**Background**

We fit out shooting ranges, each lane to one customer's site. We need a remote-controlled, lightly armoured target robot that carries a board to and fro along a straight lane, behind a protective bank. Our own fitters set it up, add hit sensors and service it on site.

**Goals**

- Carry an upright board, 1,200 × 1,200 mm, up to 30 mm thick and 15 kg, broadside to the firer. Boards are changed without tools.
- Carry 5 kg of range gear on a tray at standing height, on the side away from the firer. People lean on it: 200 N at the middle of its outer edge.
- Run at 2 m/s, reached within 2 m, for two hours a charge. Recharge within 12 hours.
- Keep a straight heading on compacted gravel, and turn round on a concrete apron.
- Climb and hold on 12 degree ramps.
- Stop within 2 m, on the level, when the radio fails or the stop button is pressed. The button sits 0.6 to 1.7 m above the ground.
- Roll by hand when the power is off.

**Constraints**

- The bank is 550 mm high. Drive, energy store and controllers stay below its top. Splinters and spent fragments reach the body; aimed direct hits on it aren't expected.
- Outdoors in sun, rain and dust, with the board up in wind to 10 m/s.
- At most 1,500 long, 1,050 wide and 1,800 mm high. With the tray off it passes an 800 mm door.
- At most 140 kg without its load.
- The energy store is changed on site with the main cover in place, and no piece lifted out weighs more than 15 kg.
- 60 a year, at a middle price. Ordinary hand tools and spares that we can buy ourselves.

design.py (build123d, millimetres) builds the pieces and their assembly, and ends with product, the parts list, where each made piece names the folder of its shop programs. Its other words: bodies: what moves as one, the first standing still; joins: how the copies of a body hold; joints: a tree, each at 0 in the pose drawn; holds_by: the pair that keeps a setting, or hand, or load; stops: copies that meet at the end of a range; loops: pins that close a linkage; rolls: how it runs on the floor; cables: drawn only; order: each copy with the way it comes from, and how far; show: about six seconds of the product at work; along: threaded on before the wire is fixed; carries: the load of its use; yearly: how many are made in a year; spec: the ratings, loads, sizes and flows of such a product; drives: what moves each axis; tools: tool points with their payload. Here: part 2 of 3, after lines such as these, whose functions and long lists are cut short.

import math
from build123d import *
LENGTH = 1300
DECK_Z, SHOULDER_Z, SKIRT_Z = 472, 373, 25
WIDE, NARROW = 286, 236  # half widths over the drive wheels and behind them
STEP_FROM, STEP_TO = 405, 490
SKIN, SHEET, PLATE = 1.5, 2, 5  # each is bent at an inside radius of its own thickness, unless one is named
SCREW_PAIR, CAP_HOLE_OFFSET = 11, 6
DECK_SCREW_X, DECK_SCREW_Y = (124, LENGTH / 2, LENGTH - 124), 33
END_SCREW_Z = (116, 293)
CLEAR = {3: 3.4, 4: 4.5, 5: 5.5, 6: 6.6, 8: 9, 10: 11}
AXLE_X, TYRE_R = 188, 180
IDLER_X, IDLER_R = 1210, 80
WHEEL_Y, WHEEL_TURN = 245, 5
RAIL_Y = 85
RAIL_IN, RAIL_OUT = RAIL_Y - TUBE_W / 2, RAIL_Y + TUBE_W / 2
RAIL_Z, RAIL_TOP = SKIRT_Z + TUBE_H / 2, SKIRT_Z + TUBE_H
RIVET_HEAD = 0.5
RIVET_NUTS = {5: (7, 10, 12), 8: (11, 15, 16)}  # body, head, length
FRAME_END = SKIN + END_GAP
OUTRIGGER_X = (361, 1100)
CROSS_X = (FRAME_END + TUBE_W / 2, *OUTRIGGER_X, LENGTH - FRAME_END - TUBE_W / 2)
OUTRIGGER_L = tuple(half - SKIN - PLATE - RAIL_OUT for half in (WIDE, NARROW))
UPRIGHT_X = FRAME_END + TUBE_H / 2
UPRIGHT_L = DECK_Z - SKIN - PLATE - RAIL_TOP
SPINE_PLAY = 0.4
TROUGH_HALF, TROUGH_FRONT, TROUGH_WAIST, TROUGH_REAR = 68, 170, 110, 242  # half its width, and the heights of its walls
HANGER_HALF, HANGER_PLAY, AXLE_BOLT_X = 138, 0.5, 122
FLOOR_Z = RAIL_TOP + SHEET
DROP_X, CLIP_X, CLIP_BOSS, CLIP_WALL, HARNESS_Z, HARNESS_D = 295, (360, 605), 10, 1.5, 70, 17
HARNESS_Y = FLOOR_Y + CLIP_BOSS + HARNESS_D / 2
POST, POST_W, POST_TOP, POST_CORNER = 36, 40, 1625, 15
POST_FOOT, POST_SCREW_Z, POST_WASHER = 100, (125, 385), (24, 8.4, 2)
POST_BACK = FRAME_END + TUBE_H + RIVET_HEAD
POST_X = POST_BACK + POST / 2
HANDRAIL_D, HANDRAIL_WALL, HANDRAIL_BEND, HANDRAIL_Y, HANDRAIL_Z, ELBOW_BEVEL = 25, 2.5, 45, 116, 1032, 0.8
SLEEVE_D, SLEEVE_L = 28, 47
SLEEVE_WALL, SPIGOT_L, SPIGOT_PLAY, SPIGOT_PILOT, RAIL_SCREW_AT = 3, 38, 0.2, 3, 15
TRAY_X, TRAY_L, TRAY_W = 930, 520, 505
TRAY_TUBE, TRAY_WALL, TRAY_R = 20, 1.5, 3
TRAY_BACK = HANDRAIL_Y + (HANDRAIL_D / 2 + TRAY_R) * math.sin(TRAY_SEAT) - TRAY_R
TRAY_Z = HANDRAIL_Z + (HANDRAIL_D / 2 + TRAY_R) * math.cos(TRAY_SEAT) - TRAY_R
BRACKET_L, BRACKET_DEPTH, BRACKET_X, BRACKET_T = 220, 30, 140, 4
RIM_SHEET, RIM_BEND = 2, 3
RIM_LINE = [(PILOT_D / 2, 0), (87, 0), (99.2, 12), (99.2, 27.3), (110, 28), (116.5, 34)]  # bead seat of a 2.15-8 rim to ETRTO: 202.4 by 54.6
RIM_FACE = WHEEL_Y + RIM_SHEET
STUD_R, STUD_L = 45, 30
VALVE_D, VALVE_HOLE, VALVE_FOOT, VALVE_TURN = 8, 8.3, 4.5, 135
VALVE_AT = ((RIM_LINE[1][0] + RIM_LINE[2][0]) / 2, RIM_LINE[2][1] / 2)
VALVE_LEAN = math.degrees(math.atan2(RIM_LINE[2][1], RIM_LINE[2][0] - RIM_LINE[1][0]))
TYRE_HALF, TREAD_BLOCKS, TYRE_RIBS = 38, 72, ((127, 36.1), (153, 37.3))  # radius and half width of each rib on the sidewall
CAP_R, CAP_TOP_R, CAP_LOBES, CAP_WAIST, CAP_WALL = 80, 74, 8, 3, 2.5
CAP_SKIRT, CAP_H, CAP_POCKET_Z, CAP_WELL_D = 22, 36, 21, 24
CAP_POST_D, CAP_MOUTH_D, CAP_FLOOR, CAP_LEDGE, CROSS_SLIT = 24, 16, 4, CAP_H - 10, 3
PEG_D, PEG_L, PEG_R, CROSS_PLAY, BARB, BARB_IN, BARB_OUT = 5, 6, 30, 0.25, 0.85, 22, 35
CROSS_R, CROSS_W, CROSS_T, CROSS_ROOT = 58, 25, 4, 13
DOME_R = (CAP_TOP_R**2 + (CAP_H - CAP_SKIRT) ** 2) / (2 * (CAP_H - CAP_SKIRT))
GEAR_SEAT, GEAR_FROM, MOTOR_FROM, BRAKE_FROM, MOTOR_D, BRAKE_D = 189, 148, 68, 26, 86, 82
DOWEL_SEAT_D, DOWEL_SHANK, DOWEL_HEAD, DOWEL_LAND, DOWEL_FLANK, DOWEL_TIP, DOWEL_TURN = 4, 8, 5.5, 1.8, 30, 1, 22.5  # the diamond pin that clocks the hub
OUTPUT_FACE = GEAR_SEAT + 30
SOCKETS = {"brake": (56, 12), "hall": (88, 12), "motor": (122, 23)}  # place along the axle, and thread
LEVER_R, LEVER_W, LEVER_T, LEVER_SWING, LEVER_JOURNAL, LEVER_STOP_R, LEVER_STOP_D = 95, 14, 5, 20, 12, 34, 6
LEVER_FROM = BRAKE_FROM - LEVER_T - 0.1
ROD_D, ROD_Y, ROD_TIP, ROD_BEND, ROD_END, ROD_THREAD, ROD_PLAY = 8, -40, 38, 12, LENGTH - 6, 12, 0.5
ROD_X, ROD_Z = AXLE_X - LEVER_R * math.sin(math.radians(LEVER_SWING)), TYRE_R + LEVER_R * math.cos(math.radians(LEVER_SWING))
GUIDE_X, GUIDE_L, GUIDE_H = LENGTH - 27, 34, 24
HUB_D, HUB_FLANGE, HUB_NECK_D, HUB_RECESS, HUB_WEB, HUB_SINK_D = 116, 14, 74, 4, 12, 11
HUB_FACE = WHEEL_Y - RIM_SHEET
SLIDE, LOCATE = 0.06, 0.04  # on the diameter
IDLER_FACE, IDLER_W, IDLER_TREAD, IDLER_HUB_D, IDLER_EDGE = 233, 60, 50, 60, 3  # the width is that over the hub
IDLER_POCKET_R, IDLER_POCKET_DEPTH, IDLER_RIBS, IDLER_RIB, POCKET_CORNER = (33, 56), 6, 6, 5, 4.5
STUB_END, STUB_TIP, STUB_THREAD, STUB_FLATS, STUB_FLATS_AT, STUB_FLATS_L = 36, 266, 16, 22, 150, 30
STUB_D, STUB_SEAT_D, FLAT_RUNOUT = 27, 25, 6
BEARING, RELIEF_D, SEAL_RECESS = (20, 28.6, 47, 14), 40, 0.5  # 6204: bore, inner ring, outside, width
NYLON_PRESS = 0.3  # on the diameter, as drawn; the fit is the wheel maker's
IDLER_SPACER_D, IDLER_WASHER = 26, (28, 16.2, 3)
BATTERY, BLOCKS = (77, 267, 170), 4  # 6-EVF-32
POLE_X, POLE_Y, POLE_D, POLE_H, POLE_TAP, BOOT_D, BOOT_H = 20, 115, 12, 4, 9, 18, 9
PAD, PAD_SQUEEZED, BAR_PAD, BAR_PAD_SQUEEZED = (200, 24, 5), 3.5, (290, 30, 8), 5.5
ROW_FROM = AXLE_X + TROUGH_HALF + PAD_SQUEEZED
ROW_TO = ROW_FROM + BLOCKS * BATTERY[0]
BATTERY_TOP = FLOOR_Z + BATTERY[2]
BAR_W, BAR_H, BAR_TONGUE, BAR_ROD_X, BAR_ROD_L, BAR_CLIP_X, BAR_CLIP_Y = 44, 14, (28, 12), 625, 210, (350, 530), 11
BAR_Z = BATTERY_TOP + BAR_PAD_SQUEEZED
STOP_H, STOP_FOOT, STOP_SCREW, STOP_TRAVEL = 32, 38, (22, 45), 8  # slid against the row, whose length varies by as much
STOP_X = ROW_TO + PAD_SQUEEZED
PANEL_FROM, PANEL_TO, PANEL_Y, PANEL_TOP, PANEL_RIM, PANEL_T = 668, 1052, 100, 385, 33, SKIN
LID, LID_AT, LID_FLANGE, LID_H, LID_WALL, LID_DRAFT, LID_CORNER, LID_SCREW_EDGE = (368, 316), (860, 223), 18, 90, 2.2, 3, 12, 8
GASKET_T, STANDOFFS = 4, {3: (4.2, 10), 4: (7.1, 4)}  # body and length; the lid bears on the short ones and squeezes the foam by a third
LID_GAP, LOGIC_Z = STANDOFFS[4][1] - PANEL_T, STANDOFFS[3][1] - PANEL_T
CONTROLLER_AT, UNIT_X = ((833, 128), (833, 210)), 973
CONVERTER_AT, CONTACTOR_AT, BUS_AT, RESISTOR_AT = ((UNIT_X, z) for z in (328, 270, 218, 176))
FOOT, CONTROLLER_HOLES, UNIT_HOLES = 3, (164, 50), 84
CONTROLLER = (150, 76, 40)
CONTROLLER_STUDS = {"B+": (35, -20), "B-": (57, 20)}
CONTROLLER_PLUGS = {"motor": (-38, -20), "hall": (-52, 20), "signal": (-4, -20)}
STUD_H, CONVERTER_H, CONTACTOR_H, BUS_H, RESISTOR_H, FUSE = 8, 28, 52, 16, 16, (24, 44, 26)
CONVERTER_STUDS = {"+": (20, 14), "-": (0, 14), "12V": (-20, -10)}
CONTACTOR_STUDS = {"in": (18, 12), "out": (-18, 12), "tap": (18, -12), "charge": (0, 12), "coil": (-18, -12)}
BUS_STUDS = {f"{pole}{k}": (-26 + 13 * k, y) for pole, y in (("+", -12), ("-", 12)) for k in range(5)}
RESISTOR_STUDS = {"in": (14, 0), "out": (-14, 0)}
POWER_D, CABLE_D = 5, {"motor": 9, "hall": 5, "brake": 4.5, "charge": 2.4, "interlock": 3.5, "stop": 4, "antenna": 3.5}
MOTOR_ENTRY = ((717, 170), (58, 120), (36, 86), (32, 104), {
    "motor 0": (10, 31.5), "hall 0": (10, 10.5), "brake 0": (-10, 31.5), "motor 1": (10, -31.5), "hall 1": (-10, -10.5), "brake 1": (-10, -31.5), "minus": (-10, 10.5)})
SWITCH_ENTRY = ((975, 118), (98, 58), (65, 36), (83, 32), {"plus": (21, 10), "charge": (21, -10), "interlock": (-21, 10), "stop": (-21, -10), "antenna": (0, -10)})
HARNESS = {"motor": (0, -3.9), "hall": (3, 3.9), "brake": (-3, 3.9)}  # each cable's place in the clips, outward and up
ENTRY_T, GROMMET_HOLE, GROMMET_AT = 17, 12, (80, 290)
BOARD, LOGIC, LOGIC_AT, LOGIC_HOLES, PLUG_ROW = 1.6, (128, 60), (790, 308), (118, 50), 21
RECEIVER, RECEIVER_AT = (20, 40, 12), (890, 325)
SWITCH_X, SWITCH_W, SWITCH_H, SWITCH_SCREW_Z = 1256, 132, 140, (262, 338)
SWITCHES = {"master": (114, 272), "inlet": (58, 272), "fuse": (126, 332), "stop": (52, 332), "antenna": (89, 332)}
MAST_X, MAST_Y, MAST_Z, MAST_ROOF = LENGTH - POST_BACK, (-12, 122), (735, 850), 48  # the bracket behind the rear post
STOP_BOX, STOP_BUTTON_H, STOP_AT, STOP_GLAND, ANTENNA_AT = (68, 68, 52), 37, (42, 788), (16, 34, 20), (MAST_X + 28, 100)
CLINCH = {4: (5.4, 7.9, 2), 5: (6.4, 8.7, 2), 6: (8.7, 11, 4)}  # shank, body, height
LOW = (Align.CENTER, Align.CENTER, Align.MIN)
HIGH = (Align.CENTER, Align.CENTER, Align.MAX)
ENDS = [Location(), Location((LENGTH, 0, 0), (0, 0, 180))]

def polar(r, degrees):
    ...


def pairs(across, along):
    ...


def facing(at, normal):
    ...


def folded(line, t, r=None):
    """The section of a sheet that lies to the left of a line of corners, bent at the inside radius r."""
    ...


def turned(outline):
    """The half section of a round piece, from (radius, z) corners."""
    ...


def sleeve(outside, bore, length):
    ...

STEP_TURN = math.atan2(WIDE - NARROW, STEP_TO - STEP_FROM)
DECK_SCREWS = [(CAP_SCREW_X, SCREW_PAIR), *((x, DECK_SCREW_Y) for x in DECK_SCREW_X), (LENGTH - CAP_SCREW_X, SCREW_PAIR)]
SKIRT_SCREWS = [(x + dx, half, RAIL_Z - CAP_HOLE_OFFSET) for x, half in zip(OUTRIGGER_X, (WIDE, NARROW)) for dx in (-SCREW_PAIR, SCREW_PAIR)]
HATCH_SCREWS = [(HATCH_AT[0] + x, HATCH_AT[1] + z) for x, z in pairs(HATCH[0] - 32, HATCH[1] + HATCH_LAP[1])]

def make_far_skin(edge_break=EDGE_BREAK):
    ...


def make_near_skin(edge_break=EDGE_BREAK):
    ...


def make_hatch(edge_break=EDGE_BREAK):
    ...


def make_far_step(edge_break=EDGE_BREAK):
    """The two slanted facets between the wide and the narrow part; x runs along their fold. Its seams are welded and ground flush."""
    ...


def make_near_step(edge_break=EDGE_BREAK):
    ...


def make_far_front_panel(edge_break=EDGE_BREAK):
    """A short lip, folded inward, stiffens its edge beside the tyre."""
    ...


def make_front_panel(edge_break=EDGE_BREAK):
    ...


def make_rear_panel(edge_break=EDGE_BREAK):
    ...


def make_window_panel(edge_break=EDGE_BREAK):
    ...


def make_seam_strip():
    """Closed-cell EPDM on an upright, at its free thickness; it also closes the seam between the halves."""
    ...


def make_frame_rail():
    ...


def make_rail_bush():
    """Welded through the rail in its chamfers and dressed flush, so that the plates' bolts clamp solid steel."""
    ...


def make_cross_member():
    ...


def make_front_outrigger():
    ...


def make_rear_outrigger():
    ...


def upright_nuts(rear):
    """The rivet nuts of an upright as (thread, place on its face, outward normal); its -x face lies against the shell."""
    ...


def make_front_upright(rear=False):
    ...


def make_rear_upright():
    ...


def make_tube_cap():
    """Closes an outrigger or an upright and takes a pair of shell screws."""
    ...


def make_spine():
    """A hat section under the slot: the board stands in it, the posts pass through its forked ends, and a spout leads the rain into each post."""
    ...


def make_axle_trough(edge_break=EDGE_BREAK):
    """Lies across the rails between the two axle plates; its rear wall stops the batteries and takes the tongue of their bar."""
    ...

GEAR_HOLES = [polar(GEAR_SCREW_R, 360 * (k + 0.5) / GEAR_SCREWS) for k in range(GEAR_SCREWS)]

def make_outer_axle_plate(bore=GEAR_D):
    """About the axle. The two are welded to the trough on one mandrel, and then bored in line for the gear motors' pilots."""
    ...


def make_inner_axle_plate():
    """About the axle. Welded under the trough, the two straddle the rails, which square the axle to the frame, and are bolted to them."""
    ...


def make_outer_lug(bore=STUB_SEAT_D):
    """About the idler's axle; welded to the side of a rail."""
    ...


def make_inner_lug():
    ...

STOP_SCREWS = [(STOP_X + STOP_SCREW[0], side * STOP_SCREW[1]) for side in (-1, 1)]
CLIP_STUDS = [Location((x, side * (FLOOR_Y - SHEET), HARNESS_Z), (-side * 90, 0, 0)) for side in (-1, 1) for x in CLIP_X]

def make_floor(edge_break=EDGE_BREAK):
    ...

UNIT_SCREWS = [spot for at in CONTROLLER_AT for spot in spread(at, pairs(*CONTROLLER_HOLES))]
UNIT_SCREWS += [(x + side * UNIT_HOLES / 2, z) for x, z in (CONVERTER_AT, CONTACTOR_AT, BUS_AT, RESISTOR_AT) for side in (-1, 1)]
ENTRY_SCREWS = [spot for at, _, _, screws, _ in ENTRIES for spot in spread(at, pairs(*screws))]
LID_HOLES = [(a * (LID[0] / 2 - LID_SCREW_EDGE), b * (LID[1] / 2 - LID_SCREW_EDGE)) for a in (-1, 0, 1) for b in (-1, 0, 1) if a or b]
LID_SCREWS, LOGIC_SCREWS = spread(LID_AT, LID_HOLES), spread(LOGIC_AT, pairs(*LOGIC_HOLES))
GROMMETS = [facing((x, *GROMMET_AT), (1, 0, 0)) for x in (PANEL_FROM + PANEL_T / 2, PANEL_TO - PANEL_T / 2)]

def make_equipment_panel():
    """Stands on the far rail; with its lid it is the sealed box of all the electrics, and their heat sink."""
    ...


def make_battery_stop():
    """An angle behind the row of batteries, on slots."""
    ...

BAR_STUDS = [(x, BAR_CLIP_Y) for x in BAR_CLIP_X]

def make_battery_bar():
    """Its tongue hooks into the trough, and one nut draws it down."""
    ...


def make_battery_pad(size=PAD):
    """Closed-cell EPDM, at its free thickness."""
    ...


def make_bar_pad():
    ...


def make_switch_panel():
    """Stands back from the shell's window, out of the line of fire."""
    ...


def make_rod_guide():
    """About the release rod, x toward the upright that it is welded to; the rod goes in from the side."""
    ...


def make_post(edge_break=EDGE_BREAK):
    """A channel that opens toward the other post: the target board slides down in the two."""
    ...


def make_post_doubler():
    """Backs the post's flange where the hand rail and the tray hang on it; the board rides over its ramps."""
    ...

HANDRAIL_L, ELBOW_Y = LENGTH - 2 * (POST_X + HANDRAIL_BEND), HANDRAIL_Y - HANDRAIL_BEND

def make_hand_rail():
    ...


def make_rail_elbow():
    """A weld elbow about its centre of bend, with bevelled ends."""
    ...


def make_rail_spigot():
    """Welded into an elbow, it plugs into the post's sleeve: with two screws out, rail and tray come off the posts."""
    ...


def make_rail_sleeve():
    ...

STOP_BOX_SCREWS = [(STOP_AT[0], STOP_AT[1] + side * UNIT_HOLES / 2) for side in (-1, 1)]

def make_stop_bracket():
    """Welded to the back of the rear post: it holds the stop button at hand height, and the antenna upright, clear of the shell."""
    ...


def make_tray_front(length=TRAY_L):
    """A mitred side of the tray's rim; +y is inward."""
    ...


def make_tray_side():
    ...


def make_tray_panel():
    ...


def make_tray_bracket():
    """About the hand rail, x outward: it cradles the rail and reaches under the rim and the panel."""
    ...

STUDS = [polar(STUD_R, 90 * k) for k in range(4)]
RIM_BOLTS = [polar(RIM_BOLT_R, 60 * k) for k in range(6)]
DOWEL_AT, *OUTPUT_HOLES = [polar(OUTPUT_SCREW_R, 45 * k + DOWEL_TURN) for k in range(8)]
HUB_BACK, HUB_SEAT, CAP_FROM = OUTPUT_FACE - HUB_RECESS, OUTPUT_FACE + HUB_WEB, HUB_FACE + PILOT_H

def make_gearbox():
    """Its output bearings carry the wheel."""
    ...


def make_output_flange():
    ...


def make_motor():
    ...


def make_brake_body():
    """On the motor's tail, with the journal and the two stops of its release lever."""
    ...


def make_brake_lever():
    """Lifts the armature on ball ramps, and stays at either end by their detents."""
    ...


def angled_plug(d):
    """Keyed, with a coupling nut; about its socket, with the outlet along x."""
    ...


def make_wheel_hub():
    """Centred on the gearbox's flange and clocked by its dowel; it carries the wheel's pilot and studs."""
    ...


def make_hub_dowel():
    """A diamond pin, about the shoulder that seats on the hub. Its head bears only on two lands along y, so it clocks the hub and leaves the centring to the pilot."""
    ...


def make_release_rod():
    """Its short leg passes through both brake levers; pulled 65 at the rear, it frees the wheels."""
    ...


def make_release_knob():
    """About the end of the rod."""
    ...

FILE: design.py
# ================================================================ drive wheel
def on_valve(along=0):
    return Rot(0, 0, VALVE_TURN) * Pos(VALVE_AT[0], 0, VALVE_AT[1]) * Rot(0, -VALVE_LEAN, 0) * Pos(0, 0, along)


def make_rim_half():
    """Spun; two are screwed back to back round the tyre and its tube."""
    with BuildPart() as rim:
        revolve(Plane.XZ * folded(RIM_LINE[::-1], RIM_SHEET, RIM_BEND), Axis.Z)
        with Locations(STUDS):
            Hole(CLEAR[10] / 2)
        with Locations(RIM_BOLTS):
            Hole(CLEAR[6] / 2)
        with Locations(on_valve()):
            Hole(VALVE_HOLE / 2, 2 * RIM_SHEET)
    return rim.part


def make_tyre():
    """With its tube, about the wheel's middle plane."""
    bead = RIM_LINE[2][0] + RIM_SHEET - 0.2
    with BuildPart() as sipes:
        with BuildSketch(Plane.XZ):
            Polygon((TYRE_R + 2, 21), (TYRE_R + 2, TYRE_HALF + 1), (160, TYRE_HALF + 1), (166, 32), (174, 21), align=None)
            mirror(about=Plane.XZ)
        extrude(amount=1.5, both=True)
    with BuildPart() as tyre:
        with BuildSketch(Plane.XZ):
            with BuildLine():
                Polyline((TYRE_R, 0), (bead - 9.9, 0), (bead, 9.5), (bead, 22.5), (bead + 4, 27.4), (111.5, 28), (119, 34))
                ThreePointArc((119, 34), (140, TYRE_HALF), (158, 36.5))
                Polyline((158, 36.5), (169, 34), (175, 29), (TYRE_R - 2, 19))
                TangentArc((TYRE_R, 0), (TYRE_R - 2, 19), tangent=(0, 1))
            make_face()
            with BuildLine():
                Polyline((TYRE_R - 10, 0), (bead - 4, 0), (bead + 4, 9), (bead + 6, 19), (121, 27))
                ThreePointArc((121, 27), (140, TYRE_HALF - 6), (163, 26))
                TangentArc((TYRE_R - 10, 0), (163, 26), tangent=(0, 1))
            make_face(mode=Mode.SUBTRACT)
            with Locations((TYRE_R, 5), (TYRE_R - 1, 14)):
                Rectangle(7, 3, mode=Mode.SUBTRACT)
            with Locations(TYRE_RIBS):
                Circle(1.2)
            mirror(about=Plane.XZ)
        revolve(axis=Axis.Z)
        with PolarLocations(0, TREAD_BLOCKS):
            add(sipes.part, mode=Mode.SUBTRACT)
    return tyre.part


def make_valve():
    """Bent to lie along the axle, so that a pump reaches it past the cap."""
    foot, knee, (x, z) = -VALVE_FOOT, 5, polar(16, 90 - VALVE_LEAN)
    with BuildPart() as valve:
        with BuildLine():
            FilletPolyline((0, 0, foot), (0, 0, knee), (x, 0, knee + z), radius=6)
        with BuildSketch(Plane.XY.offset(foot)):
            Circle(VALVE_D / 2)
        sweep()
    return valve.part


def dome(raised=0.0):
    """All that lies under the cap's crown, or under a face parallel to it."""
    r, reach = DOME_R + raised, CAP_R + 5
    with BuildPart() as crown:
        with BuildSketch(Plane.XZ):
            with BuildLine():
                edge = (reach, CAP_H - DOME_R + math.sqrt(r * r - reach * reach))
                TangentArc((0, CAP_H + raised), edge, tangent=(1, 0))
                Polyline(edge, (reach, -1), (0, -1), (0, CAP_H + raised))
            make_face()
        revolve(axis=Axis.Z)
    return crown.part


def lobed(r, z):
    turn = 360 / CAP_LOBES
    with BuildSketch(Plane.XY.offset(z)) as outline:
        with BuildLine():
            for k in range(CAP_LOBES):
                SagittaArc(polar(r, turn * (k - 0.5)), polar(r, turn * (k + 0.5)), CAP_WAIST / 2)
        make_face()
        fillet(outline.vertices(), 10)
    return outline.sketch


def cap_pockets(grown=0.0):
    with BuildSketch(Plane.XY.offset(CAP_POCKET_Z - grown)) as pockets:
        with BuildSketch(mode=Mode.PRIVATE) as pocket:
            Polygon((10 - 2 * grown, 0), (CAP_R + 5, -39 - grown), (CAP_R + 5, 39 + grown), align=None)
            fillet(pocket.vertices().sort_by(Axis.X)[0], 11 + grown)
        with PolarLocations(0, len(STUDS)):
            add(pocket.sketch)
    return pockets.sketch


PEGS = [polar(PEG_R, 45), polar(PEG_R, 225)]


def make_wheel_cap():
    """Stands on the hub's pilot; the wheel nuts show in its four wells."""
    lean = (CAP_R - CAP_TOP_R) / CAP_SKIRT
    with BuildPart() as room:
        loft([lobed(CAP_R - CAP_WALL - lean * z, z) for z in (-0.5, CAP_H + 1)], ruled=True)
        add(dome(-CAP_WALL), mode=Mode.INTERSECT)
        extrude(cap_pockets(CAP_WALL), CAP_H, dir=(0, 0, 1), mode=Mode.SUBTRACT)
        with Locations(STUDS):
            Hole(CAP_WELL_D / 2 + CAP_WALL)
        Hole(CAP_POST_D / 2)
    with BuildPart() as cap:
        loft([lobed(CAP_R - lean * z, z) for z in (0, CAP_H + 2)], ruled=True)
        add(dome(), mode=Mode.INTERSECT)
        extrude(cap_pockets(), CAP_H, dir=(0, 0, 1), mode=Mode.SUBTRACT)
        add(room.part, mode=Mode.SUBTRACT)
        with Locations(STUDS):
            Hole(CAP_WELL_D / 2)
        mouth = CAP_MOUTH_D / 2
        revolve(turned([(0, 0), (CLEAR[5] / 2, 0), (CLEAR[5] / 2, CAP_FLOOR), (mouth + 1.2, CAP_FLOOR), (mouth + 1.2, CAP_LEDGE), (mouth, CAP_LEDGE), (mouth, CAP_H), (0, CAP_H)]), Axis.Z, mode=Mode.SUBTRACT)
        with Locations(PEGS):
            Hole(PEG_D / 2 + CROSS_PLAY)
    return cap.part


def make_cap_cross():
    """Snaps into the cap on four free fingers and hides its screw; two pegs keep it from turning, and its ramped barbs let it be pried off."""
    with BuildPart() as cross:
        with BuildSketch() as outline:
            Rectangle(2 * CROSS_R, CROSS_W, rotation=45)
            Rectangle(2 * CROSS_R, CROSS_W, rotation=-45)
            fillet([v for v in outline.vertices() if math.hypot(v.X, v.Y) < CROSS_W], CROSS_ROOT)
            fillet([v for v in outline.vertices() if math.hypot(v.X, v.Y) > CROSS_R], 5)
        extrude(amount=CAP_H + 2 * CROSS_T)
        add(dome(CROSS_T), mode=Mode.INTERSECT)
        add(dome(), mode=Mode.SUBTRACT)
        r, root, nose = CAP_MOUTH_D / 2 - CROSS_PLAY, CAP_LEDGE + CROSS_PLAY, 0.3
        crest = root - BARB / math.tan(math.radians(BARB_OUT))
        tip = crest - 0.5 - (BARB + nose) / math.tan(math.radians(BARB_IN))
        revolve(turned([(r - 1.3, CAP_H + 1), (r, CAP_H + 1), (r, root), (r + BARB, crest), (r + BARB, crest - 0.5), (r - nose, tip), (r - 1.3, tip)]), Axis.Z)
        with BuildSketch():
            Rectangle(2 * CAP_MOUTH_D, CROSS_SLIT)
            Rectangle(CROSS_SLIT, 2 * CAP_MOUTH_D)
        extrude(amount=CAP_H - 1, mode=Mode.SUBTRACT)
        with Locations([(x, y, CAP_H - PEG_L - 2) for x, y in PEGS]):
            Cone(PEG_D / 2 - 0.8, PEG_D / 2, 1.5, align=LOW)
            with Locations((0, 0, 1.5)):
                Cylinder(PEG_D / 2, PEG_L, align=LOW)
    return cross.part


# ================================================================ idler
IDLER_IN = IDLER_FACE - IDLER_W
IDLER_BORE, IDLER_SEAT = BEARING[2] - NYLON_PRESS, BEARING[3]
STUB_SHOULDER = IDLER_FACE - 0.3  # just short of the outer bearing's face, so that the washer clamps the inner rings
STUB_INBOARD = [(STUB_THREAD / 2 - 1.5, STUB_END), (STUB_THREAD / 2, STUB_END + 1.5), (STUB_THREAD / 2, RAIL_IN), (STUB_SEAT_D / 2 - 0.55, RAIL_IN), ((STUB_SEAT_D - SLIDE) / 2, RAIL_IN + 0.5),
                ((STUB_SEAT_D - SLIDE) / 2, RAIL_OUT + PLATE + 2), (STUB_D / 2, RAIL_OUT + PLATE + 4)]
STUB_OUTBOARD = [(STUB_THREAD / 2 - 1.5, STUB_TIP), (STUB_THREAD / 2, STUB_TIP - 1.5), (STUB_THREAD / 2, STUB_SHOULDER), (BEARING[0] / 2 - 0.5, STUB_SHOULDER), (BEARING[0] / 2, STUB_SHOULDER - 0.5),
                 (BEARING[0] / 2, IDLER_IN), (STUB_D / 2 - 0.3, IDLER_IN), (STUB_D / 2, IDLER_IN - 0.3)]
IDLER_SEAT_LINE = [(IDLER_BORE / 2 + 0.5, IDLER_W / 2), (IDLER_BORE / 2, IDLER_W / 2 - 0.5), (IDLER_BORE / 2, IDLER_W / 2 - IDLER_SEAT), (RELIEF_D / 2, IDLER_W / 2 - IDLER_SEAT)]


def idler_pocket():
    with BuildSketch() as pocket:
        Circle(IDLER_POCKET_R[1])
        Circle(IDLER_POCKET_R[0], mode=Mode.SUBTRACT)
        apex = Vector(IDLER_RIB / 2 / math.sin(math.pi / IDLER_RIBS), 0)
        Polygon(apex, *(apex + polar(IDLER_R, side * 180 / IDLER_RIBS) for side in (-1, 1)), align=None, mode=Mode.INTERSECT)
        fillet(pocket.vertices().filter_by(lambda v: abs(v.Y) > 1), POCKET_CORNER)
    return pocket.sketch


def make_idler_wheel():
    """Bought with its bearings and their spacer in it."""
    hub, half, tread = IDLER_HUB_D / 2, IDLER_W / 2, IDLER_TREAD / 2
    with BuildPart() as wheel:
        revolve(turned([*IDLER_SEAT_LINE, *((r, -z) for r, z in IDLER_SEAT_LINE[::-1]), (hub, -half), (hub, -tread), (IDLER_R, -tread), (IDLER_R, tread), (hub, tread), (hub, half)]), Axis.Z)
        fillet(wheel.edges().filter_by(GeomType.CIRCLE).group_by(SortBy.RADIUS)[-1], IDLER_EDGE)
        with BuildSketch(Plane.XY.offset(tread)):
            with PolarLocations(0, IDLER_RIBS):
                add(idler_pocket())
        extrude(amount=-IDLER_POCKET_DEPTH, mode=Mode.SUBTRACT)
    return wheel.part


def make_idler_axle():
    with BuildPart() as axle:
        revolve(turned([(0, STUB_END), *STUB_INBOARD, *STUB_OUTBOARD[::-1], (0, STUB_TIP)]), Axis.Z)
        with BuildSketch(Plane.XZ):
            with Locations([(side * (STUB_FLATS / 2 + 10), STUB_FLATS_AT) for side in (-1, 1)]):
                RectangleRounded(20, STUB_FLATS_L, FLAT_RUNOUT)
        extrude(amount=STUB_D, both=True, mode=Mode.SUBTRACT)
    return axle.part


IDLER_SPACER = (IDLER_SPACER_D, 20.5, IDLER_W - 2 * IDLER_SEAT)


def make_idler_spacer():
    return sleeve(*IDLER_SPACER)


# ================================================================ electrics
def make_battery():
    with BuildPart() as battery:
        with BuildSketch():
            RectangleRounded(*BATTERY[:2], 4)
        extrude(amount=BATTERY[2])
        with Locations((-POLE_X, POLE_Y, BATTERY[2]), (POLE_X, POLE_Y, BATTERY[2])):
            Cylinder(POLE_D / 2, POLE_H, align=LOW)
        with Locations((POLE_X, POLE_Y, BATTERY[2] + POLE_H), (-POLE_X, POLE_Y, BATTERY[2] + POLE_H)):
            Hole(5 / 2, POLE_TAP)
    return battery.part


def make_pole_boot():
    with BuildPart() as boot:
        grip = POLE_D / 2 - 0.2
        revolve(turned([(grip, 0), (BOOT_D / 2, 0), (BOOT_D / 2, POLE_H + 1), (POWER_D / 2 + 2, BOOT_H), (POWER_D / 2, BOOT_H), (POWER_D / 2, POLE_H), (grip, POLE_H)]), Axis.Z)
    return boot.part


def make_fuse_holder():
    """Screwed to the last plus pole, so that no lead lies ahead of the fuse."""
    with BuildPart() as holder:
        with BuildSketch():
            with Locations((0, (FUSE[0] - FUSE[1]) / 2)):
                RectangleRounded(*FUSE[:2], 4)
        extrude(amount=FUSE[2])
        Cylinder(POLE_D / 2 + 0.2, POLE_H, align=LOW, mode=Mode.SUBTRACT)
        with Locations((0, 0, FUSE[2])):
            CounterBoreHole(CLEAR[5] / 2, 4.75, FUSE[2] - POLE_H - FOOT)
    return holder.part


def make_controller():
    length, width, height = CONTROLLER
    with BuildPart() as unit:
        Box(CONTROLLER_HOLES[0] + 12, width, FOOT, align=LOW)
        Box(length, width, height, align=LOW)
        with Locations([(0, side * width / 2, z) for side in (-1, 1) for z in range(9, height - 3, 7)]):
            Box(length, 10, 4, mode=Mode.SUBTRACT)
        with Locations([(x, y, height) for x, y in CONTROLLER_STUDS.values()]):
            Cylinder(5, STUD_H, align=LOW)
        with Locations([(x, y, height) for x, y in CONTROLLER_PLUGS.values()]):
            Box(24, 12, STUD_H, align=LOW)
        with Locations(pairs(*CONTROLLER_HOLES)):
            Hole(CLEAR[4] / 2)
    return unit.part


def panel_unit(length, width, height, studs):
    """A case on a foot with two screw holes, with its terminals on top."""
    with BuildPart() as unit:
        with BuildSketch():
            RectangleRounded(UNIT_HOLES + 12, 22, 5)
        extrude(amount=FOOT)
        with BuildSketch():
            RectangleRounded(length, width, 4)
        extrude(amount=height)
        for x, y in studs.values():
            with Locations((x, y, height)):
                Cylinder(4.5, STUD_H, align=LOW)
        with Locations((-UNIT_HOLES / 2, 0), (UNIT_HOLES / 2, 0)):
            Hole(CLEAR[4] / 2)
    return unit.part


def make_converter():
    return panel_unit(66, 58, CONVERTER_H, CONVERTER_STUDS)


def make_contactor():
    return panel_unit(54, 48, CONTACTOR_H, CONTACTOR_STUDS)


def make_bus_block():
    return panel_unit(70, 46, BUS_H, BUS_STUDS)


def make_precharge_resistor():
    return panel_unit(68, 28, RESISTOR_H, RESISTOR_STUDS)


def lid_form(grown=0.0):
    """The forming tool: the room under the lid on a base, or that grown by the lid's wall."""
    with BuildPart() as form:
        with BuildSketch(Plane.XY.offset(grown)):
            RectangleRounded(LID[0] - 2 * (LID_FLANGE - grown), LID[1] - 2 * (LID_FLANGE - grown), LID_CORNER + grown)
        extrude(amount=LID_H, taper=LID_DRAFT)
        fillet(form.edges().group_by(Axis.Z)[-1], 6 + grown)
        with Locations((0, 0, grown)):
            Box(LID[0] + 40, LID[1] + 40, 10, align=HIGH)
        fillet([edge for edge in form.edges() if abs(edge.center().Z - grown) < 0.01 and abs(edge.center().X) < LID[0] / 2 and abs(edge.center().Y) < LID[1] / 2], 5 - grown)
    return form.part


def make_box_lid():
    """A vacuum-formed hood over the equipment panel."""
    with BuildPart() as lid:
        add(lid_form(LID_WALL))
        Box(*LID, 2 * LID_H, align=LOW, mode=Mode.INTERSECT)
        add(lid_form(), mode=Mode.SUBTRACT)
        with Locations(LID_HOLES):
            Hole(CLEAR[5] / 2)
    return lid.part


def make_box_gasket():
    """Closed-cell EPDM, at its free thickness."""
    with BuildPart() as gasket:
        with BuildSketch():
            Rectangle(*LID)
            RectangleRounded(LID[0] - 2 * LID_FLANGE, LID[1] - 2 * LID_FLANGE, LID_CORNER, mode=Mode.SUBTRACT)
            with Locations(LID_HOLES):
                Circle(STANDOFFS[4][0] / 2, mode=Mode.SUBTRACT)
        extrude(amount=GASKET_T)
    return gasket.part


def cable_d(name):
    return CABLE_D.get(name.split()[0], POWER_D)


def entry_frame(entry):
    """Hangs behind the equipment panel, below z = 0."""
    _, frame, _, screws, leads = entry
    with BuildPart() as part:
        with BuildSketch():
            RectangleRounded(*frame, 4)
            with Locations(pairs(*screws)):
                Circle(CLEAR[4] / 2, mode=Mode.SUBTRACT)
            for name, spot in leads.items():
                with Locations(spot):
                    Circle(cable_d(name) / 2, mode=Mode.SUBTRACT)
        extrude(amount=-ENTRY_T)
    return part.part


def make_grommet():
    """About the middle of the sheet."""
    bore, neck, lip, t = POWER_D / 2, GROMMET_HOLE / 2, GROMMET_HOLE / 2 + 1.5, PANEL_T / 2
    with BuildPart() as grommet:
        revolve(turned([(bore, -t - 2), (lip, -t - 2), (lip, -t), (neck, -t), (neck, t), (lip, t), (neck - 1, t + 3), (bore, t + 3)]), Axis.Z)
    return grommet.part


def make_logic_board():
    with BuildPart() as board:
        with BuildSketch():
            Rectangle(*LOGIC)
            with Locations(pairs(*LOGIC_HOLES)):
                Circle(3.2 / 2, mode=Mode.SUBTRACT)
        extrude(amount=BOARD)
    return board.part


def make_receiver():
    with BuildPart() as receiver:
        Box(*RECEIVER, align=LOW)
        fillet(receiver.edges().filter_by(Axis.Z), 2)
    return receiver.part


NECK_L, BACK_L = 14, 40


def panel_fitting(front, terminals):
    """A part for a 22 mm hole, put in from the front: its outline above the panel, and the places where its leads leave the potted back."""
    with BuildPart() as fitting:
        revolve(turned([(0, 6 - BACK_L), (9.5, 6 - BACK_L), (9.5, -NECK_L), (11, -NECK_L), (11, 0), *front]), Axis.Z)
        with Locations([(x, y, -BACK_L) for x, y in terminals]):
            Cylinder(2.5, 6, align=LOW)
    return fitting.part


TWO_LEADS, THREE_LEADS = [(0, -5), (0, 5)], [polar(5.5, 120 * k) for k in range(3)]
SOCKET_NOSE, PLUG_L = (4, 12), 40


def make_stop_box():
    with BuildPart() as box:
        add(panel_unit(*STOP_BOX, {}))
        across, depth, length = STOP_GLAND
        with Locations(Location((STOP_BOX[0] / 2, across, depth), (0, 90, 0))):
            Cylinder(8, length, align=LOW)
    return box.part


def make_stop_button():
    with BuildPart() as button:
        revolve(turned([(0, 0), (15, 0), (15, 12), (9, 14), (9, 22), (20, 24), (20, 31), (13, STOP_BUTTON_H - 1), (0, STOP_BUTTON_H)]), Axis.Z)
    return button.part


def make_master_switch():
    with BuildPart() as switch:
        add(panel_fitting([(20, 0), (20, 5), (14, 8), (14, 14), (0, 14)], THREE_LEADS))
        with Locations((0, 0, 14)):
            Box(38, 9, 16, align=LOW)
    return switch.part


def make_charge_inlet():
    return panel_fitting([(15, 0), (15, 3), (12, 3), (12, 14), (9.5, 14), (9.5, 2), (0, 2)], THREE_LEADS)


def make_charge_fuse():
    return panel_fitting([(14, 0), (14, 3), (9, 3), (9, 15), (8, 16), (0, 16)], TWO_LEADS)


def make_panel_socket():
    return panel_fitting([(14, 0), (14, SOCKET_NOSE[0]), (6, SOCKET_NOSE[0]), (6, SOCKET_NOSE[1]), (0, SOCKET_NOSE[1])], [(0, 0)])


def make_panel_plug():
    """About the nose of its socket."""
    nut = SOCKET_NOSE[0] + 1 - SOCKET_NOSE[1]
    with BuildPart() as plug:
        revolve(turned([(0, 0), (6, 0), (6, nut), (7.5, nut), (7.5, 6), (6.5, 7), (6.5, 22), (4, nut + PLUG_L), (0, nut + PLUG_L)]), Axis.Z)
    return plug.part


def make_antenna():
    return panel_fitting([(19, 0), (19, 6), (12, 12), (9, 36), (6, 39), (0, 39)], [(0, 0)])


def stud_clip(d):
    """Screwed onto a stud; the cables run along x."""
    with BuildPart() as clip:
        Cylinder(4.5, CLIP_BOSS, align=LOW)
        with BuildSketch(Plane.YZ):
            with Locations((0, CLIP_BOSS + d / 2)):
                Circle(d / 2 + CLIP_WALL)
                Circle(d / 2, mode=Mode.SUBTRACT)
        extrude(amount=5, both=True)
        Cylinder(4 / 2, CLIP_BOSS - CLIP_WALL, align=LOW, mode=Mode.SUBTRACT)
    return clip.part


# ================================================================ standard parts
def screw(d, length, head, key=0.0, tip=0.6):
    """head: its outline from the bearing face up to the top."""
    top = head[-1][1]
    with BuildPart() as part:
        revolve(turned([(0, -length), (d / 2 - tip, -length), (d / 2, tip - length), (d / 2, 0), *head, (0, top)]), Axis.Z)
        if key:
            with BuildSketch(Plane.XY.offset(top)):
                RegularPolygon(key / 2, 6, major_radius=False)
            extrude(amount=-0.55 * top, mode=Mode.SUBTRACT)
    return part.part


def button_screw(d, length):
    r, h, key = {5: (4.75, 2.75, 3), 6: (5.25, 3.3, 4), 8: (7, 4.4, 5)}[d]
    return screw(d, length, [(r, 0), (r, 0.15 * h), (0.9 * r, 0.42 * h), (0.7 * r, 0.75 * h), (0.43 * r, h)], key)


def cap_screw(d, length):
    r, key = {4: (3.5, 3), 5: (4.25, 4), 6: (5, 5)}[d]
    return screw(d, length, [(r, 0), (r, 0.9 * d), (0.9 * r, d)], key)


def make_lid_screw():
    """ISO 7380-2 M4 x 12: its flange spans the wide holes that let the plastic lid grow. Tightened to 0.3 N m."""
    return screw(4, 12, [(4.7, 0), (4.7, 0.8), (3.6, 0.8), (2.9, 1.6), (1.7, 2.2)], 2.5)


def pan_screw(d, length, tip):
    with BuildPart() as part:
        add(screw(d, length, [(2.77, 0), (2.77, 1.2), (1.7, 2.4)], tip=tip))
        with Locations((0, 0, 2.4)):
            Box(2.8, 0.6, 2.4, mode=Mode.SUBTRACT)
            Box(0.6, 2.8, 2.4, mode=Mode.SUBTRACT)
    return part.part


def hexagon(flats, height):
    with BuildPart() as part:
        with BuildSketch():
            RegularPolygon(flats / 2, 6, major_radius=False)
        extrude(amount=height)
        r, edge = flats / 2, 0.06 * flats
        revolve(turned([(0, 0), (r, 0), (1.16 * r, edge), (1.16 * r, height - edge), (r, height), (0, height)]), Axis.Z, mode=Mode.INTERSECT)
    return part.part


def hex_bolt(d, length, flats, height):
    with BuildPart() as part:
        add(hexagon(flats, height))
        add(stud(d, length))
    return part.part


def stud(d, length):
    with BuildPart() as part:
        revolve(turned([(0, -length), (d / 2 - 0.6, -length), (d / 2, 0.6 - length), (d / 2, 0), (0, 0)]), Axis.Z)
    return part.part


def nut(d, flats, height, insert=0.0):
    with BuildPart() as part:
        add(hexagon(flats, height))
        if insert:
            with Locations((0, 0, height)):
                Cone(0.47 * flats, 0.4 * flats, insert, align=LOW)
        Hole(d / 2)
    return part.part


def make_wheel_nut():
    with BuildPart() as part:
        add(hexagon(16, 8))
        with BuildSketch(Plane.XZ):
            with BuildLine():
                Polyline((0, 20), (0, 8), (7.6, 8), (7.6, 12.4))
                RadiusArc((7.6, 12.4), (0, 20), -7.6)
            make_face()
        revolve(axis=Axis.Z)
        Cylinder(5, 12, align=LOW, mode=Mode.SUBTRACT)
    return part.part


def rivet_nut(d):
    body, head, length = RIVET_NUTS[d]
    with BuildPart() as part:
        revolve(turned([(d / 2, -length), (body / 2, -length), (body / 2, 0), (head / 2, 0), (head / 2, RIVET_HEAD), (d / 2, RIVET_HEAD)]), Axis.Z)
    return part.part


def clinch_nut(d):
    shank, body, height = CLINCH[d]
    with BuildPart() as part:
        revolve(turned([(d / 2, -0.9), (shank / 2, -0.9), (shank / 2, 0), (body / 2, 0), (body / 2, height), (d / 2, height)]), Axis.Z)
    return part.part


def pin(d, length, chamfers):
    """A clinch stud, with the chamfers of its foot and its tip."""
    with BuildPart() as part:
        Cylinder(d / 2, length, align=LOW)
        for end, size in zip((0, -1), chamfers):
            if size:
                chamfer(part.edges().filter_by(GeomType.CIRCLE).sort_by(Axis.Z)[end], size)
    return part.part


def bearing_rings():
    """The outer ring comes with its two seals, which lie a little below the faces."""
    bore, between, outside, width = BEARING
    with BuildPart() as outer:
        add(sleeve(outside, between + 0.2, width))
        with Locations((0, 0, 0), (0, 0, width)):
            Cylinder(RELIEF_D / 2, 2 * SEAL_RECESS, mode=Mode.SUBTRACT)
    return sleeve(between, bore, width), outer.part


# ================================================================ places
def up(z):
    return Pos(0, 0, z)


def down(z):
    return Location((0, 0, z), (180, 0, 0))


def sides(x, z):
    """The near and the far side about an axle: z runs outward from the centre plane, y is up."""
    return [Location(Plane((x, 0, z), x_dir=(-side, 0, 0), z_dir=(0, side, 0))) for side in SIDES]


def on_panel(at):
    return Location((at[0], PANEL_Y, at[1]), (-90, 0, 0))


def on_switch_panel(at):
    return Location((SWITCH_X, *at), (0, 90, 0))


def end_panel(x, side):
    """An end panel in the sheet's thickness behind x."""
    return Location(Plane((x + SKIN * (side < 0), 0, 0), x_dir=(0, side, 0), z_dir=(side, 0, 0)))


def on_plug(side, name):
    """A gear motor's plug, turned toward the place where its cable drops to the clips."""
    (y, _), (outward, high) = SOCKETS[name], HARNESS[name]
    return Location((AXLE_X, side * y, TYRE_R), (0, 0, side * math.degrees(math.atan2(HARNESS_Y + outward - y, DROP_X + 2 * high - AXLE_X))))


SIDES = (-1, 1)
AXLES, STUBS = sides(AXLE_X, TYRE_R), sides(IDLER_X, IDLER_R)
WHEELS = [axle * Rot(0, 0, WHEEL_TURN) for axle in AXLES]
UPRIGHTS = [end * Pos(UPRIGHT_X, 0, RAIL_TOP) for end in ENDS]
UPRIGHT_NUTS = [(thread, place * facing(at, normal)) for place, rear in zip(UPRIGHTS, (False, True)) for thread, at, normal in upright_nuts(rear)]
FRAME_NUTS = [place for thread, place in UPRIGHT_NUTS if thread == 8]
FRAME_GRIPS = 2 * (2 * [SHEET + POST_WASHER[2]] + 2 * [SHEET + SPINE_PLAY]) + 2 * [SHEET]  # post and spine at each upright, then the switch panel
SLEEVES = [Location((x, -POST_W / 2, HANDRAIL_Z), (90, 0, 0)) for x in (POST_X, LENGTH - POST_X)]
TRAY = Pos(TRAY_X, -TRAY_BACK - TRAY_W / 2, TRAY_Z)
BATTERIES = [Pos(ROW_FROM + (k + 0.5) * BATTERY[0], 0, FLOOR_Z) for k in range(BLOCKS)]
POLES = [place * Pos(side * POLE_X, POLE_Y, BATTERY[2]) for place in BATTERIES for side in SIDES]
PAD_Z = FLOOR_Z + STOP_H - PAD[1] / 2 - 2
PADS = [Location(Plane.YZ.offset(x)) * Pos(0, z) for x, z in ((AXLE_X + TROUGH_HALF, PAD_Z), (AXLE_X + TROUGH_HALF, BATTERY_TOP - PAD[1]), (STOP_X - PAD[2], PAD_Z))]
FITTINGS = {**{name: on_switch_panel(at) for name, at in SWITCHES.items()}, "mast": Pos(*ANTENNA_AT, MAST_Z[1])}
STOP_STATION = Location((MAST_X + SHEET, *STOP_AT), (0, 90, 0))
RELEASE = Pos(ROD_X, 0, ROD_Z)
HANGER_FROM = RAIL_OUT + HANGER_PLAY
PLATE_BOLTS = [axle * Pos(dx, RAIL_Z - TYRE_R) for axle in AXLES for dx in (-AXLE_BOLT_X, AXLE_BOLT_X)]

SHELL_SCREWS = [place for side in SIDES for place in (
    *(Pos(x, side * y, DECK_Z) for x, y in DECK_SCREWS),
    *(facing((x, side * y, z), (0, side, 0)) for x, y, z in SKIRT_SCREWS),
    *(facing((x, side * SCREW_PAIR, z), (way, 0, 0)) for x, way in ((0, -1), (LENGTH, 1)) for z in END_SCREW_Z))]

if __name__ == "__main__":
    rail, cross_member, front_outrigger, rear_outrigger, tube_cap = make_frame_rail(), make_cross_member(), make_front_outrigger(), make_rear_outrigger(), make_tube_cap()
    outer_lug, inner_lug, outer_plate, inner_plate, rail_bush = make_outer_lug(), make_inner_lug(), make_outer_axle_plate(), make_inner_axle_plate(), make_rail_bush()
    post, doubler, rail_sleeve, spigot, elbow = make_post(), make_post_doubler(), make_rail_sleeve(), make_rail_spigot(), make_rail_elbow()
    tray_front, tray_side, tray_bracket, seam_strip = make_tray_front(), make_tray_side(), make_tray_bracket(), make_seam_strip()
    gearbox, output_flange, motor, brake_body, brake_lever, hub = make_gearbox(), make_output_flange(), make_motor(), make_brake_body(), make_brake_lever(), make_wheel_hub()
    rim_half, tyre, valve, wheel_cap, cap_cross, wheel_nut = make_rim_half(), make_tyre(), make_valve(), make_wheel_cap(), make_cap_cross(), make_wheel_nut()
    idler, idler_axle, idler_spacer, (bearing_race, bearing_ring) = make_idler_wheel(), make_idler_axle(), make_idler_spacer(), bearing_rings()
    battery, pad, boot, controller, grommet = make_battery(), make_battery_pad(), make_pole_boot(), make_controller(), make_grommet()
    power_plug, signal_plug, panel_socket, panel_plug = angled_plug(23), angled_plug(12), make_panel_socket(), make_panel_plug()
    harness_clip, lead_clip, clip_stud, dowel = stud_clip(HARNESS_D), stud_clip(POWER_D), pin(4, 10, (0, 0.48)), make_hub_dowel()
    rivet_5, rivet_8, clinch_4, clinch_5, clinch_6 = rivet_nut(5), rivet_nut(8), clinch_nut(4), clinch_nut(5), clinch_nut(6)
    board_standoff, lid_standoff = (sleeve(body, d, length) for d, (body, length) in STANDOFFS.items())
    shell_screw, rim_screw, frame_screw, board_screw, lid_screw = button_screw(5, 12), button_screw(6, 12), button_screw(8, 20), pan_screw(3, 6, 0.36), make_lid_screw()
    unit_screw, entry_screw, centre_screw, gear_screw, hub_screw = cap_screw(4, 10), cap_screw(4, 25), cap_screw(5, 10), cap_screw(6, 16), cap_screw(6, 20)
    plate_bolt, wheel_stud, thumb_screw = hex_bolt(10, 65, 16, 6.4), stud(10, STUD_L), screw(5, 10, [(5, 0), (5, 7.5), (10, 7.5), (10, 11.5)])
    lock_nut, stub_nut, rod_nut, rim_nut, panel_nut = nut(10, 16, 8.4, 3), nut(16, 24, 14.8, 4.8), nut(8, 13, 6.8, 2.4), nut(6, 10, 5.2, 1.8), nut(22, 26, 4)
    washer, post_washer, idler_washer = sleeve(20, 10.5, 2), sleeve(*POST_WASHER), sleeve(*IDLER_WASHER)
    step_turn = math.degrees(STEP_TURN)
    assembly = Compound(children=[
        *[Pos(FRAME_END, side * RAIL_Y, RAIL_Z) * rail for side in SIDES],  # Frame rail
        *[place * up(RAIL_IN) * rail_bush for place in PLATE_BOLTS],  # Rail bush
        *[Location((x, 0, RAIL_Z), (0, 0, 90)) * cross_member for x in CROSS_X],  # Cross member
        *[Location((OUTRIGGER_X[0], side * RAIL_OUT, RAIL_Z), (0, 0, side * 90)) * front_outrigger for side in SIDES],  # Front outrigger
        *[Location((OUTRIGGER_X[1], side * RAIL_OUT, RAIL_Z), (0, 0, side * 90)) * rear_outrigger for side in SIDES],  # Rear outrigger
        UPRIGHTS[0] * make_front_upright(),  # Front upright-1
        UPRIGHTS[1] * make_rear_upright(),  # Rear upright-1
        *[side * up(RAIL_OUT + length) * tube_cap for x, length in zip(OUTRIGGER_X, OUTRIGGER_L) for side in sides(x, RAIL_Z)],  # Tube cap
        *[upright * Location((0, 0, UPRIGHT_L), (0, 0, 90)) * tube_cap for upright in UPRIGHTS],  # Tube cap
        *[stub * up(RAIL_OUT) * outer_lug for stub in STUBS],  # Outer lug
        *[stub * up(RAIL_IN - PLATE) * inner_lug for stub in STUBS],  # Inner lug
        Location(Plane.YZ.offset(GUIDE_X)) * Pos(ROD_Y, ROD_Z) * make_rod_guide(),  # Rod guide-1
        Location() * make_floor(),  # Floor-1
        Location() * make_equipment_panel(),  # Equipment panel-1
        Location() * make_spine(),  # Spine-1
        *[place * rivet_5 for thread, place in UPRIGHT_NUTS if thread == 5],  # Rivet nut M5
        *[place * rivet_8 for place in FRAME_NUTS],  # Rivet nut M8
        *[Pos(BAR_ROD_X, 0, FLOOR_Z) * rivet_8],  # Rivet nut M8
        *[facing((x, side * DECK_SCREW_Y, DECK_Z - SKIN - SHEET), (0, 0, -1)) * clinch_5 for side in SIDES for x in DECK_SCREW_X],  # Clinch nut M5
        *[facing((x, NARROW - SKIN, z), (0, -1, 0)) * clinch_5 for x, z in HATCH_SCREWS],  # Hatch nut
        *[on_panel(at) * down(-PANEL_T) * clinch_4 for at in UNIT_SCREWS],  # Clinch nut M4
        *[on_panel(at) * clinch_4 for at in ENTRY_SCREWS],  # Entry nut
        *[facing((MAST_X, y, z), (-1, 0, 0)) * clinch_4 for y, z in STOP_BOX_SCREWS],  # Bracket nut
        *[Pos(x, y) * down(RAIL_TOP) * clinch_6 for x, y in STOP_SCREWS],  # Clinch nut M6
        *[place * up(RIVET_HEAD + grip) * frame_screw for place, grip in zip(FRAME_NUTS, FRAME_GRIPS)],  # Frame screw
        Location() * make_axle_trough(),  # Axle trough-1
        *[axle * up(GEAR_SEAT) * outer_plate for axle in AXLES],  # Outer axle plate
        *[axle * up(HANGER_FROM) * inner_plate for axle in AXLES],  # Inner axle plate
        *[place * up(HANGER_FROM + PLATE + 2) * plate_bolt for place in PLATE_BOLTS],  # Plate bolt
        *[place * up(HANGER_FROM + PLATE) * washer for place in PLATE_BOLTS],  # Washer
        *[place * down(RAIL_IN) * lock_nut for place in PLATE_BOLTS],  # Lock nut
        *[axle * gearbox for axle in AXLES],  # Gearbox
        *[axle * motor for axle in AXLES],  # Motor
        *[axle * brake_body for axle in AXLES],  # Brake body
        *[axle * Location((0, 0, LEVER_FROM), (0, 0, -side * LEVER_SWING)) * brake_lever for axle, side in zip(AXLES, SIDES)],  # Brake lever
        *[wheel * output_flange for wheel in WHEELS],  # Output flange
        *[axle * Pos(x, y, GEAR_SEAT + PLATE) * gear_screw for axle in AXLES for x, y in GEAR_HOLES],  # Gearbox screw
        *[on_plug(side, "motor") * power_plug for side in SIDES],  # Power plug
        *[on_plug(side, name) * signal_plug for side in SIDES for name in ("hall", "brake")],  # Signal plug
        RELEASE * make_release_rod(),  # Release rod-1
        RELEASE * Location((0, BRAKE_FROM + 0.5, 0), (-90, 0, 0)) * rod_nut,  # Rod nut-1
        Location((ROD_END, ROD_Y, ROD_Z), (0, 90, 0)) * make_release_knob(),  # Release knob-1
        *[wheel * Location((*DOWEL_AT, OUTPUT_FACE), (0, 0, DOWEL_TURN)) * dowel for wheel in WHEELS],  # Hub dowel
        *[wheel * hub for wheel in WHEELS],  # Wheel hub
        *[wheel * Pos(x, y, HUB_SEAT) * hub_screw for wheel in WHEELS for x, y in OUTPUT_HOLES],  # Hub screw
        *[wheel * Pos(x, y) * down(HUB_FACE - HUB_FLANGE) * wheel_stud for wheel in WHEELS for x, y in STUDS],  # Wheel stud
        *[wheel * half * rim_half for wheel in WHEELS for half in (down(HUB_FACE), up(RIM_FACE))],  # Rim half
        *[wheel * up(WHEEL_Y) * tyre for wheel in WHEELS],  # Tyre
        *[wheel * up(RIM_FACE) * on_valve() * valve for wheel in WHEELS],  # Valve
        *[wheel * Pos(x, y, RIM_FACE) * rim_screw for wheel in WHEELS for x, y in RIM_BOLTS],  # Rim screw
        *[wheel * Pos(x, y) * down(HUB_FACE) * rim_nut for wheel in WHEELS for x, y in RIM_BOLTS],  # Rim nut
        *[wheel * Pos(x, y, RIM_FACE) * washer for wheel in WHEELS for x, y in STUDS],  # Wheel washer
        *[wheel * Pos(x, y, RIM_FACE + 2) * wheel_nut for wheel in WHEELS for x, y in STUDS],  # Wheel nut
        *[wheel * up(CAP_FROM) * wheel_cap for wheel in WHEELS],  # Wheel cap
        *[wheel * up(CAP_FROM + CAP_FLOOR) * centre_screw for wheel in WHEELS],  # Cap screw
        *[wheel * up(CAP_FROM) * cap_cross for wheel in WHEELS],  # Cap cross
        *[stub * idler_axle for stub in STUBS],  # Idler axle
        *[stub * up(IDLER_FACE - IDLER_W / 2) * idler for stub in STUBS],  # Idler wheel
        *[stub * up(IDLER_IN + IDLER_SEAT) * idler_spacer for stub in STUBS],  # Idler spacer
        *[stub * up(z) * bearing_race for stub in STUBS for z in (IDLER_IN, IDLER_FACE - IDLER_SEAT)],  # Idler bearing race
        *[stub * up(z) * bearing_ring for stub in STUBS for z in (IDLER_IN, IDLER_FACE - IDLER_SEAT)],  # Idler bearing ring
        *[stub * up(IDLER_FACE) * idler_washer for stub in STUBS],  # Idler washer
        *[stub * seat * stub_nut for stub in STUBS for seat in (down(RAIL_IN - PLATE), up(IDLER_FACE + IDLER_WASHER[2]))],  # Idler nut
        *[end * Pos(POST_BACK, 0, POST_FOOT) * post for end in ENDS],  # Post
        *[end * facing((POST_BACK + SHEET, 0, z), (1, 0, 0)) * post_washer for end in ENDS for z in POST_SCREW_Z],  # Post washer
        *[place * down(-SHEET) * doubler for place in SLEEVES],  # Post doubler
        *[place * rail_sleeve for place in SLEEVES],  # Rail sleeve
        *[place * up(SLEEVE_L) * spigot for place in SLEEVES],  # Rail spigot
        *[place * Location((0, -SLEEVE_D / 2, SLEEVE_L - RAIL_SCREW_AT), (90, 0, 0)) * shell_screw for place in SLEEVES],  # Rail screw
        *[Location(((LENGTH + side * HANDRAIL_L) / 2, -ELBOW_Y, HANDRAIL_Z), (0, 0, turn)) * elbow for side, turn in zip(SIDES, (180, 270))],  # Rail elbow
        Location(((LENGTH - HANDRAIL_L) / 2, -HANDRAIL_Y, HANDRAIL_Z), (0, 90, 0)) * make_hand_rail(),  # Hand rail-1
        *[TRAY * Rot(0, 0, turn) * Pos(0, (TRAY_TUBE - TRAY_W) / 2, TRAY_TUBE / 2) * tray_front for turn in (180, 0)],  # Tray long rim
        *[TRAY * Rot(0, 0, turn) * Pos(0, (TRAY_TUBE - TRAY_L) / 2, TRAY_TUBE / 2) * tray_side for turn in (-90, 90)],  # Tray short rim
        TRAY * up(TRAY_R) * make_tray_panel(),  # Tray panel-1
        *[Location(Plane((TRAY_X + side * BRACKET_X + BRACKET_T / 2, -HANDRAIL_Y, HANDRAIL_Z), x_dir=(0, -1, 0), z_dir=(-1, 0, 0))) * tray_bracket for side in SIDES],  # Tray bracket
        Location() * make_stop_bracket(),  # Stop bracket-1
        STOP_STATION * make_stop_box(),  # Stop box-1
        STOP_STATION * up(STOP_BOX[2]) * make_stop_button(),  # Stop button-1
        *[facing((MAST_X + SHEET + FOOT, y, z), (1, 0, 0)) * unit_screw for y, z in STOP_BOX_SCREWS],  # Stop box screw
        FITTINGS["mast"] * make_antenna(),  # Antenna-1
        *[place * battery for place in BATTERIES],  # Battery
        *[place * pad for place in PADS],  # Battery pad
        Pos(STOP_X, 0, FLOOR_Z) * make_battery_stop(),  # Battery stop-1
        *[Pos(x, y, FLOOR_Z + SHEET) * rim_screw for x, y in STOP_SCREWS],  # Stop screw
        up(BAR_Z) * make_battery_bar(),  # Battery bar-1
        Pos((ROW_FROM + ROW_TO) / 2, 0, BAR_Z - BAR_PAD[2]) * make_bar_pad(),  # Bar pad-1
        Pos(BAR_ROD_X, 0, FLOOR_Z - RIVET_NUTS[8][2] + BAR_ROD_L) * stud(8, BAR_ROD_L),  # Battery rod-1
        Pos(BAR_ROD_X, 0, BAR_Z + SHEET) * rod_nut,  # Battery nut-1
        *[place * boot for place in POLES[:-1]],  # Pole boot
        POLES[-1] * make_fuse_holder(),  # Fuse holder-1
        POLES[-1] * up(POLE_H + FOOT) * centre_screw,  # Fuse screw-1
        *[place * clip_stud for place in CLIP_STUDS],  # Clip stud
        *[Pos(x, y, BAR_Z) * clip_stud for x, y in BAR_STUDS],  # Clip stud
        *[place * up(SHEET) * harness_clip for place in CLIP_STUDS],  # Harness clip
        *[Pos(x, y, BAR_Z + SHEET) * lead_clip for x, y in BAR_STUDS],  # Lead clip
        *[place * grommet for place in GROMMETS],  # Grommet
        *[on_panel(at) * controller for at in CONTROLLER_AT],  # Motor controller
        on_panel(CONVERTER_AT) * make_converter(),  # Converter-1
        on_panel(CONTACTOR_AT) * make_contactor(),  # Contactor-1
        on_panel(BUS_AT) * make_bus_block(),  # Bus block-1
        on_panel(RESISTOR_AT) * make_precharge_resistor(),  # Precharge resistor-1
        *[on_panel(at) * up(FOOT) * unit_screw for at in UNIT_SCREWS],  # Unit screw
        *[on_panel(at) * up(-PANEL_T) * board_standoff for at in LOGIC_SCREWS],  # Board standoff
        on_panel(LOGIC_AT) * up(LOGIC_Z) * make_logic_board(),  # Logic board-1
        *[on_panel(at) * up(LOGIC_Z + BOARD) * board_screw for at in LOGIC_SCREWS],  # Board screw
        on_panel(RECEIVER_AT) * make_receiver(),  # Receiver-1
        on_panel(MOTOR_ENTRY[0]) * up(-PANEL_T) * entry_frame(MOTOR_ENTRY),  # Front cable entry-1
        on_panel(SWITCH_ENTRY[0]) * up(-PANEL_T) * entry_frame(SWITCH_ENTRY),  # Rear cable entry-1
        *[on_panel(at) * down(-PANEL_T - ENTRY_T) * entry_screw for at in ENTRY_SCREWS],  # Entry screw
        *[on_panel(at) * up(-PANEL_T) * lid_standoff for at in LID_SCREWS],  # Lid standoff
        on_panel(LID_AT) * make_box_gasket(),  # Box gasket-1
        on_panel(LID_AT) * up(LID_GAP) * make_box_lid(),  # Box lid-1
        *[on_panel(at) * up(LID_GAP + LID_WALL) * lid_screw for at in LID_SCREWS],  # Lid screw
        Location() * make_switch_panel(),  # Switch panel-1
        FITTINGS["master"] * make_master_switch(),  # Master switch-1
        FITTINGS["inlet"] * make_charge_inlet(),  # Charge inlet-1
        FITTINGS["fuse"] * make_charge_fuse(),  # Charge fuse-1
        *[FITTINGS[name] * panel_socket for name in ("stop", "antenna")],  # Panel socket
        *[FITTINGS[name] * up(SOCKET_NOSE[1]) * panel_plug for name in ("stop", "antenna")],  # Panel plug
        *[place * down(-SHEET) * panel_nut for place in FITTINGS.values()],  # Panel nut
        *[end * Location(Plane((FRAME_END, 0, RAIL_TOP), x_dir=(0, -1, 0), z_dir=(-1, 0, 0))) * seam_strip for end in ENDS],  # Seam strip
        Location() * make_near_skin(),  # Near skin-1
        Location() * make_far_skin(),  # Far skin-1
        Location((STEP_FROM, -WIDE, 0), (0, 0, step_turn)) * make_near_step(),  # Near step-1
        Location((STEP_FROM, WIDE, 0), (0, 0, -step_turn)) * make_far_step(),  # Far step-1
        end_panel(0, -1) * make_front_panel(),  # Front panel-1
        end_panel(0, 1) * make_far_front_panel(),  # Far front panel-1
        end_panel(LENGTH - SKIN, -1) * make_rear_panel(),  # Rear panel-1
        end_panel(LENGTH - SKIN, 1) * make_window_panel(),  # Window panel-1
        *[place * shell_screw for place in SHELL_SCREWS],  # Shell screw
        Location(Plane.XZ.offset(-NARROW - SKIN)) * make_hatch(),  # Hatch-1
        *[facing((x, NARROW + SKIN, z), (0, 1, 0)) * thumb_screw for x, z in HATCH_SCREWS],  # Hatch screw
    ])
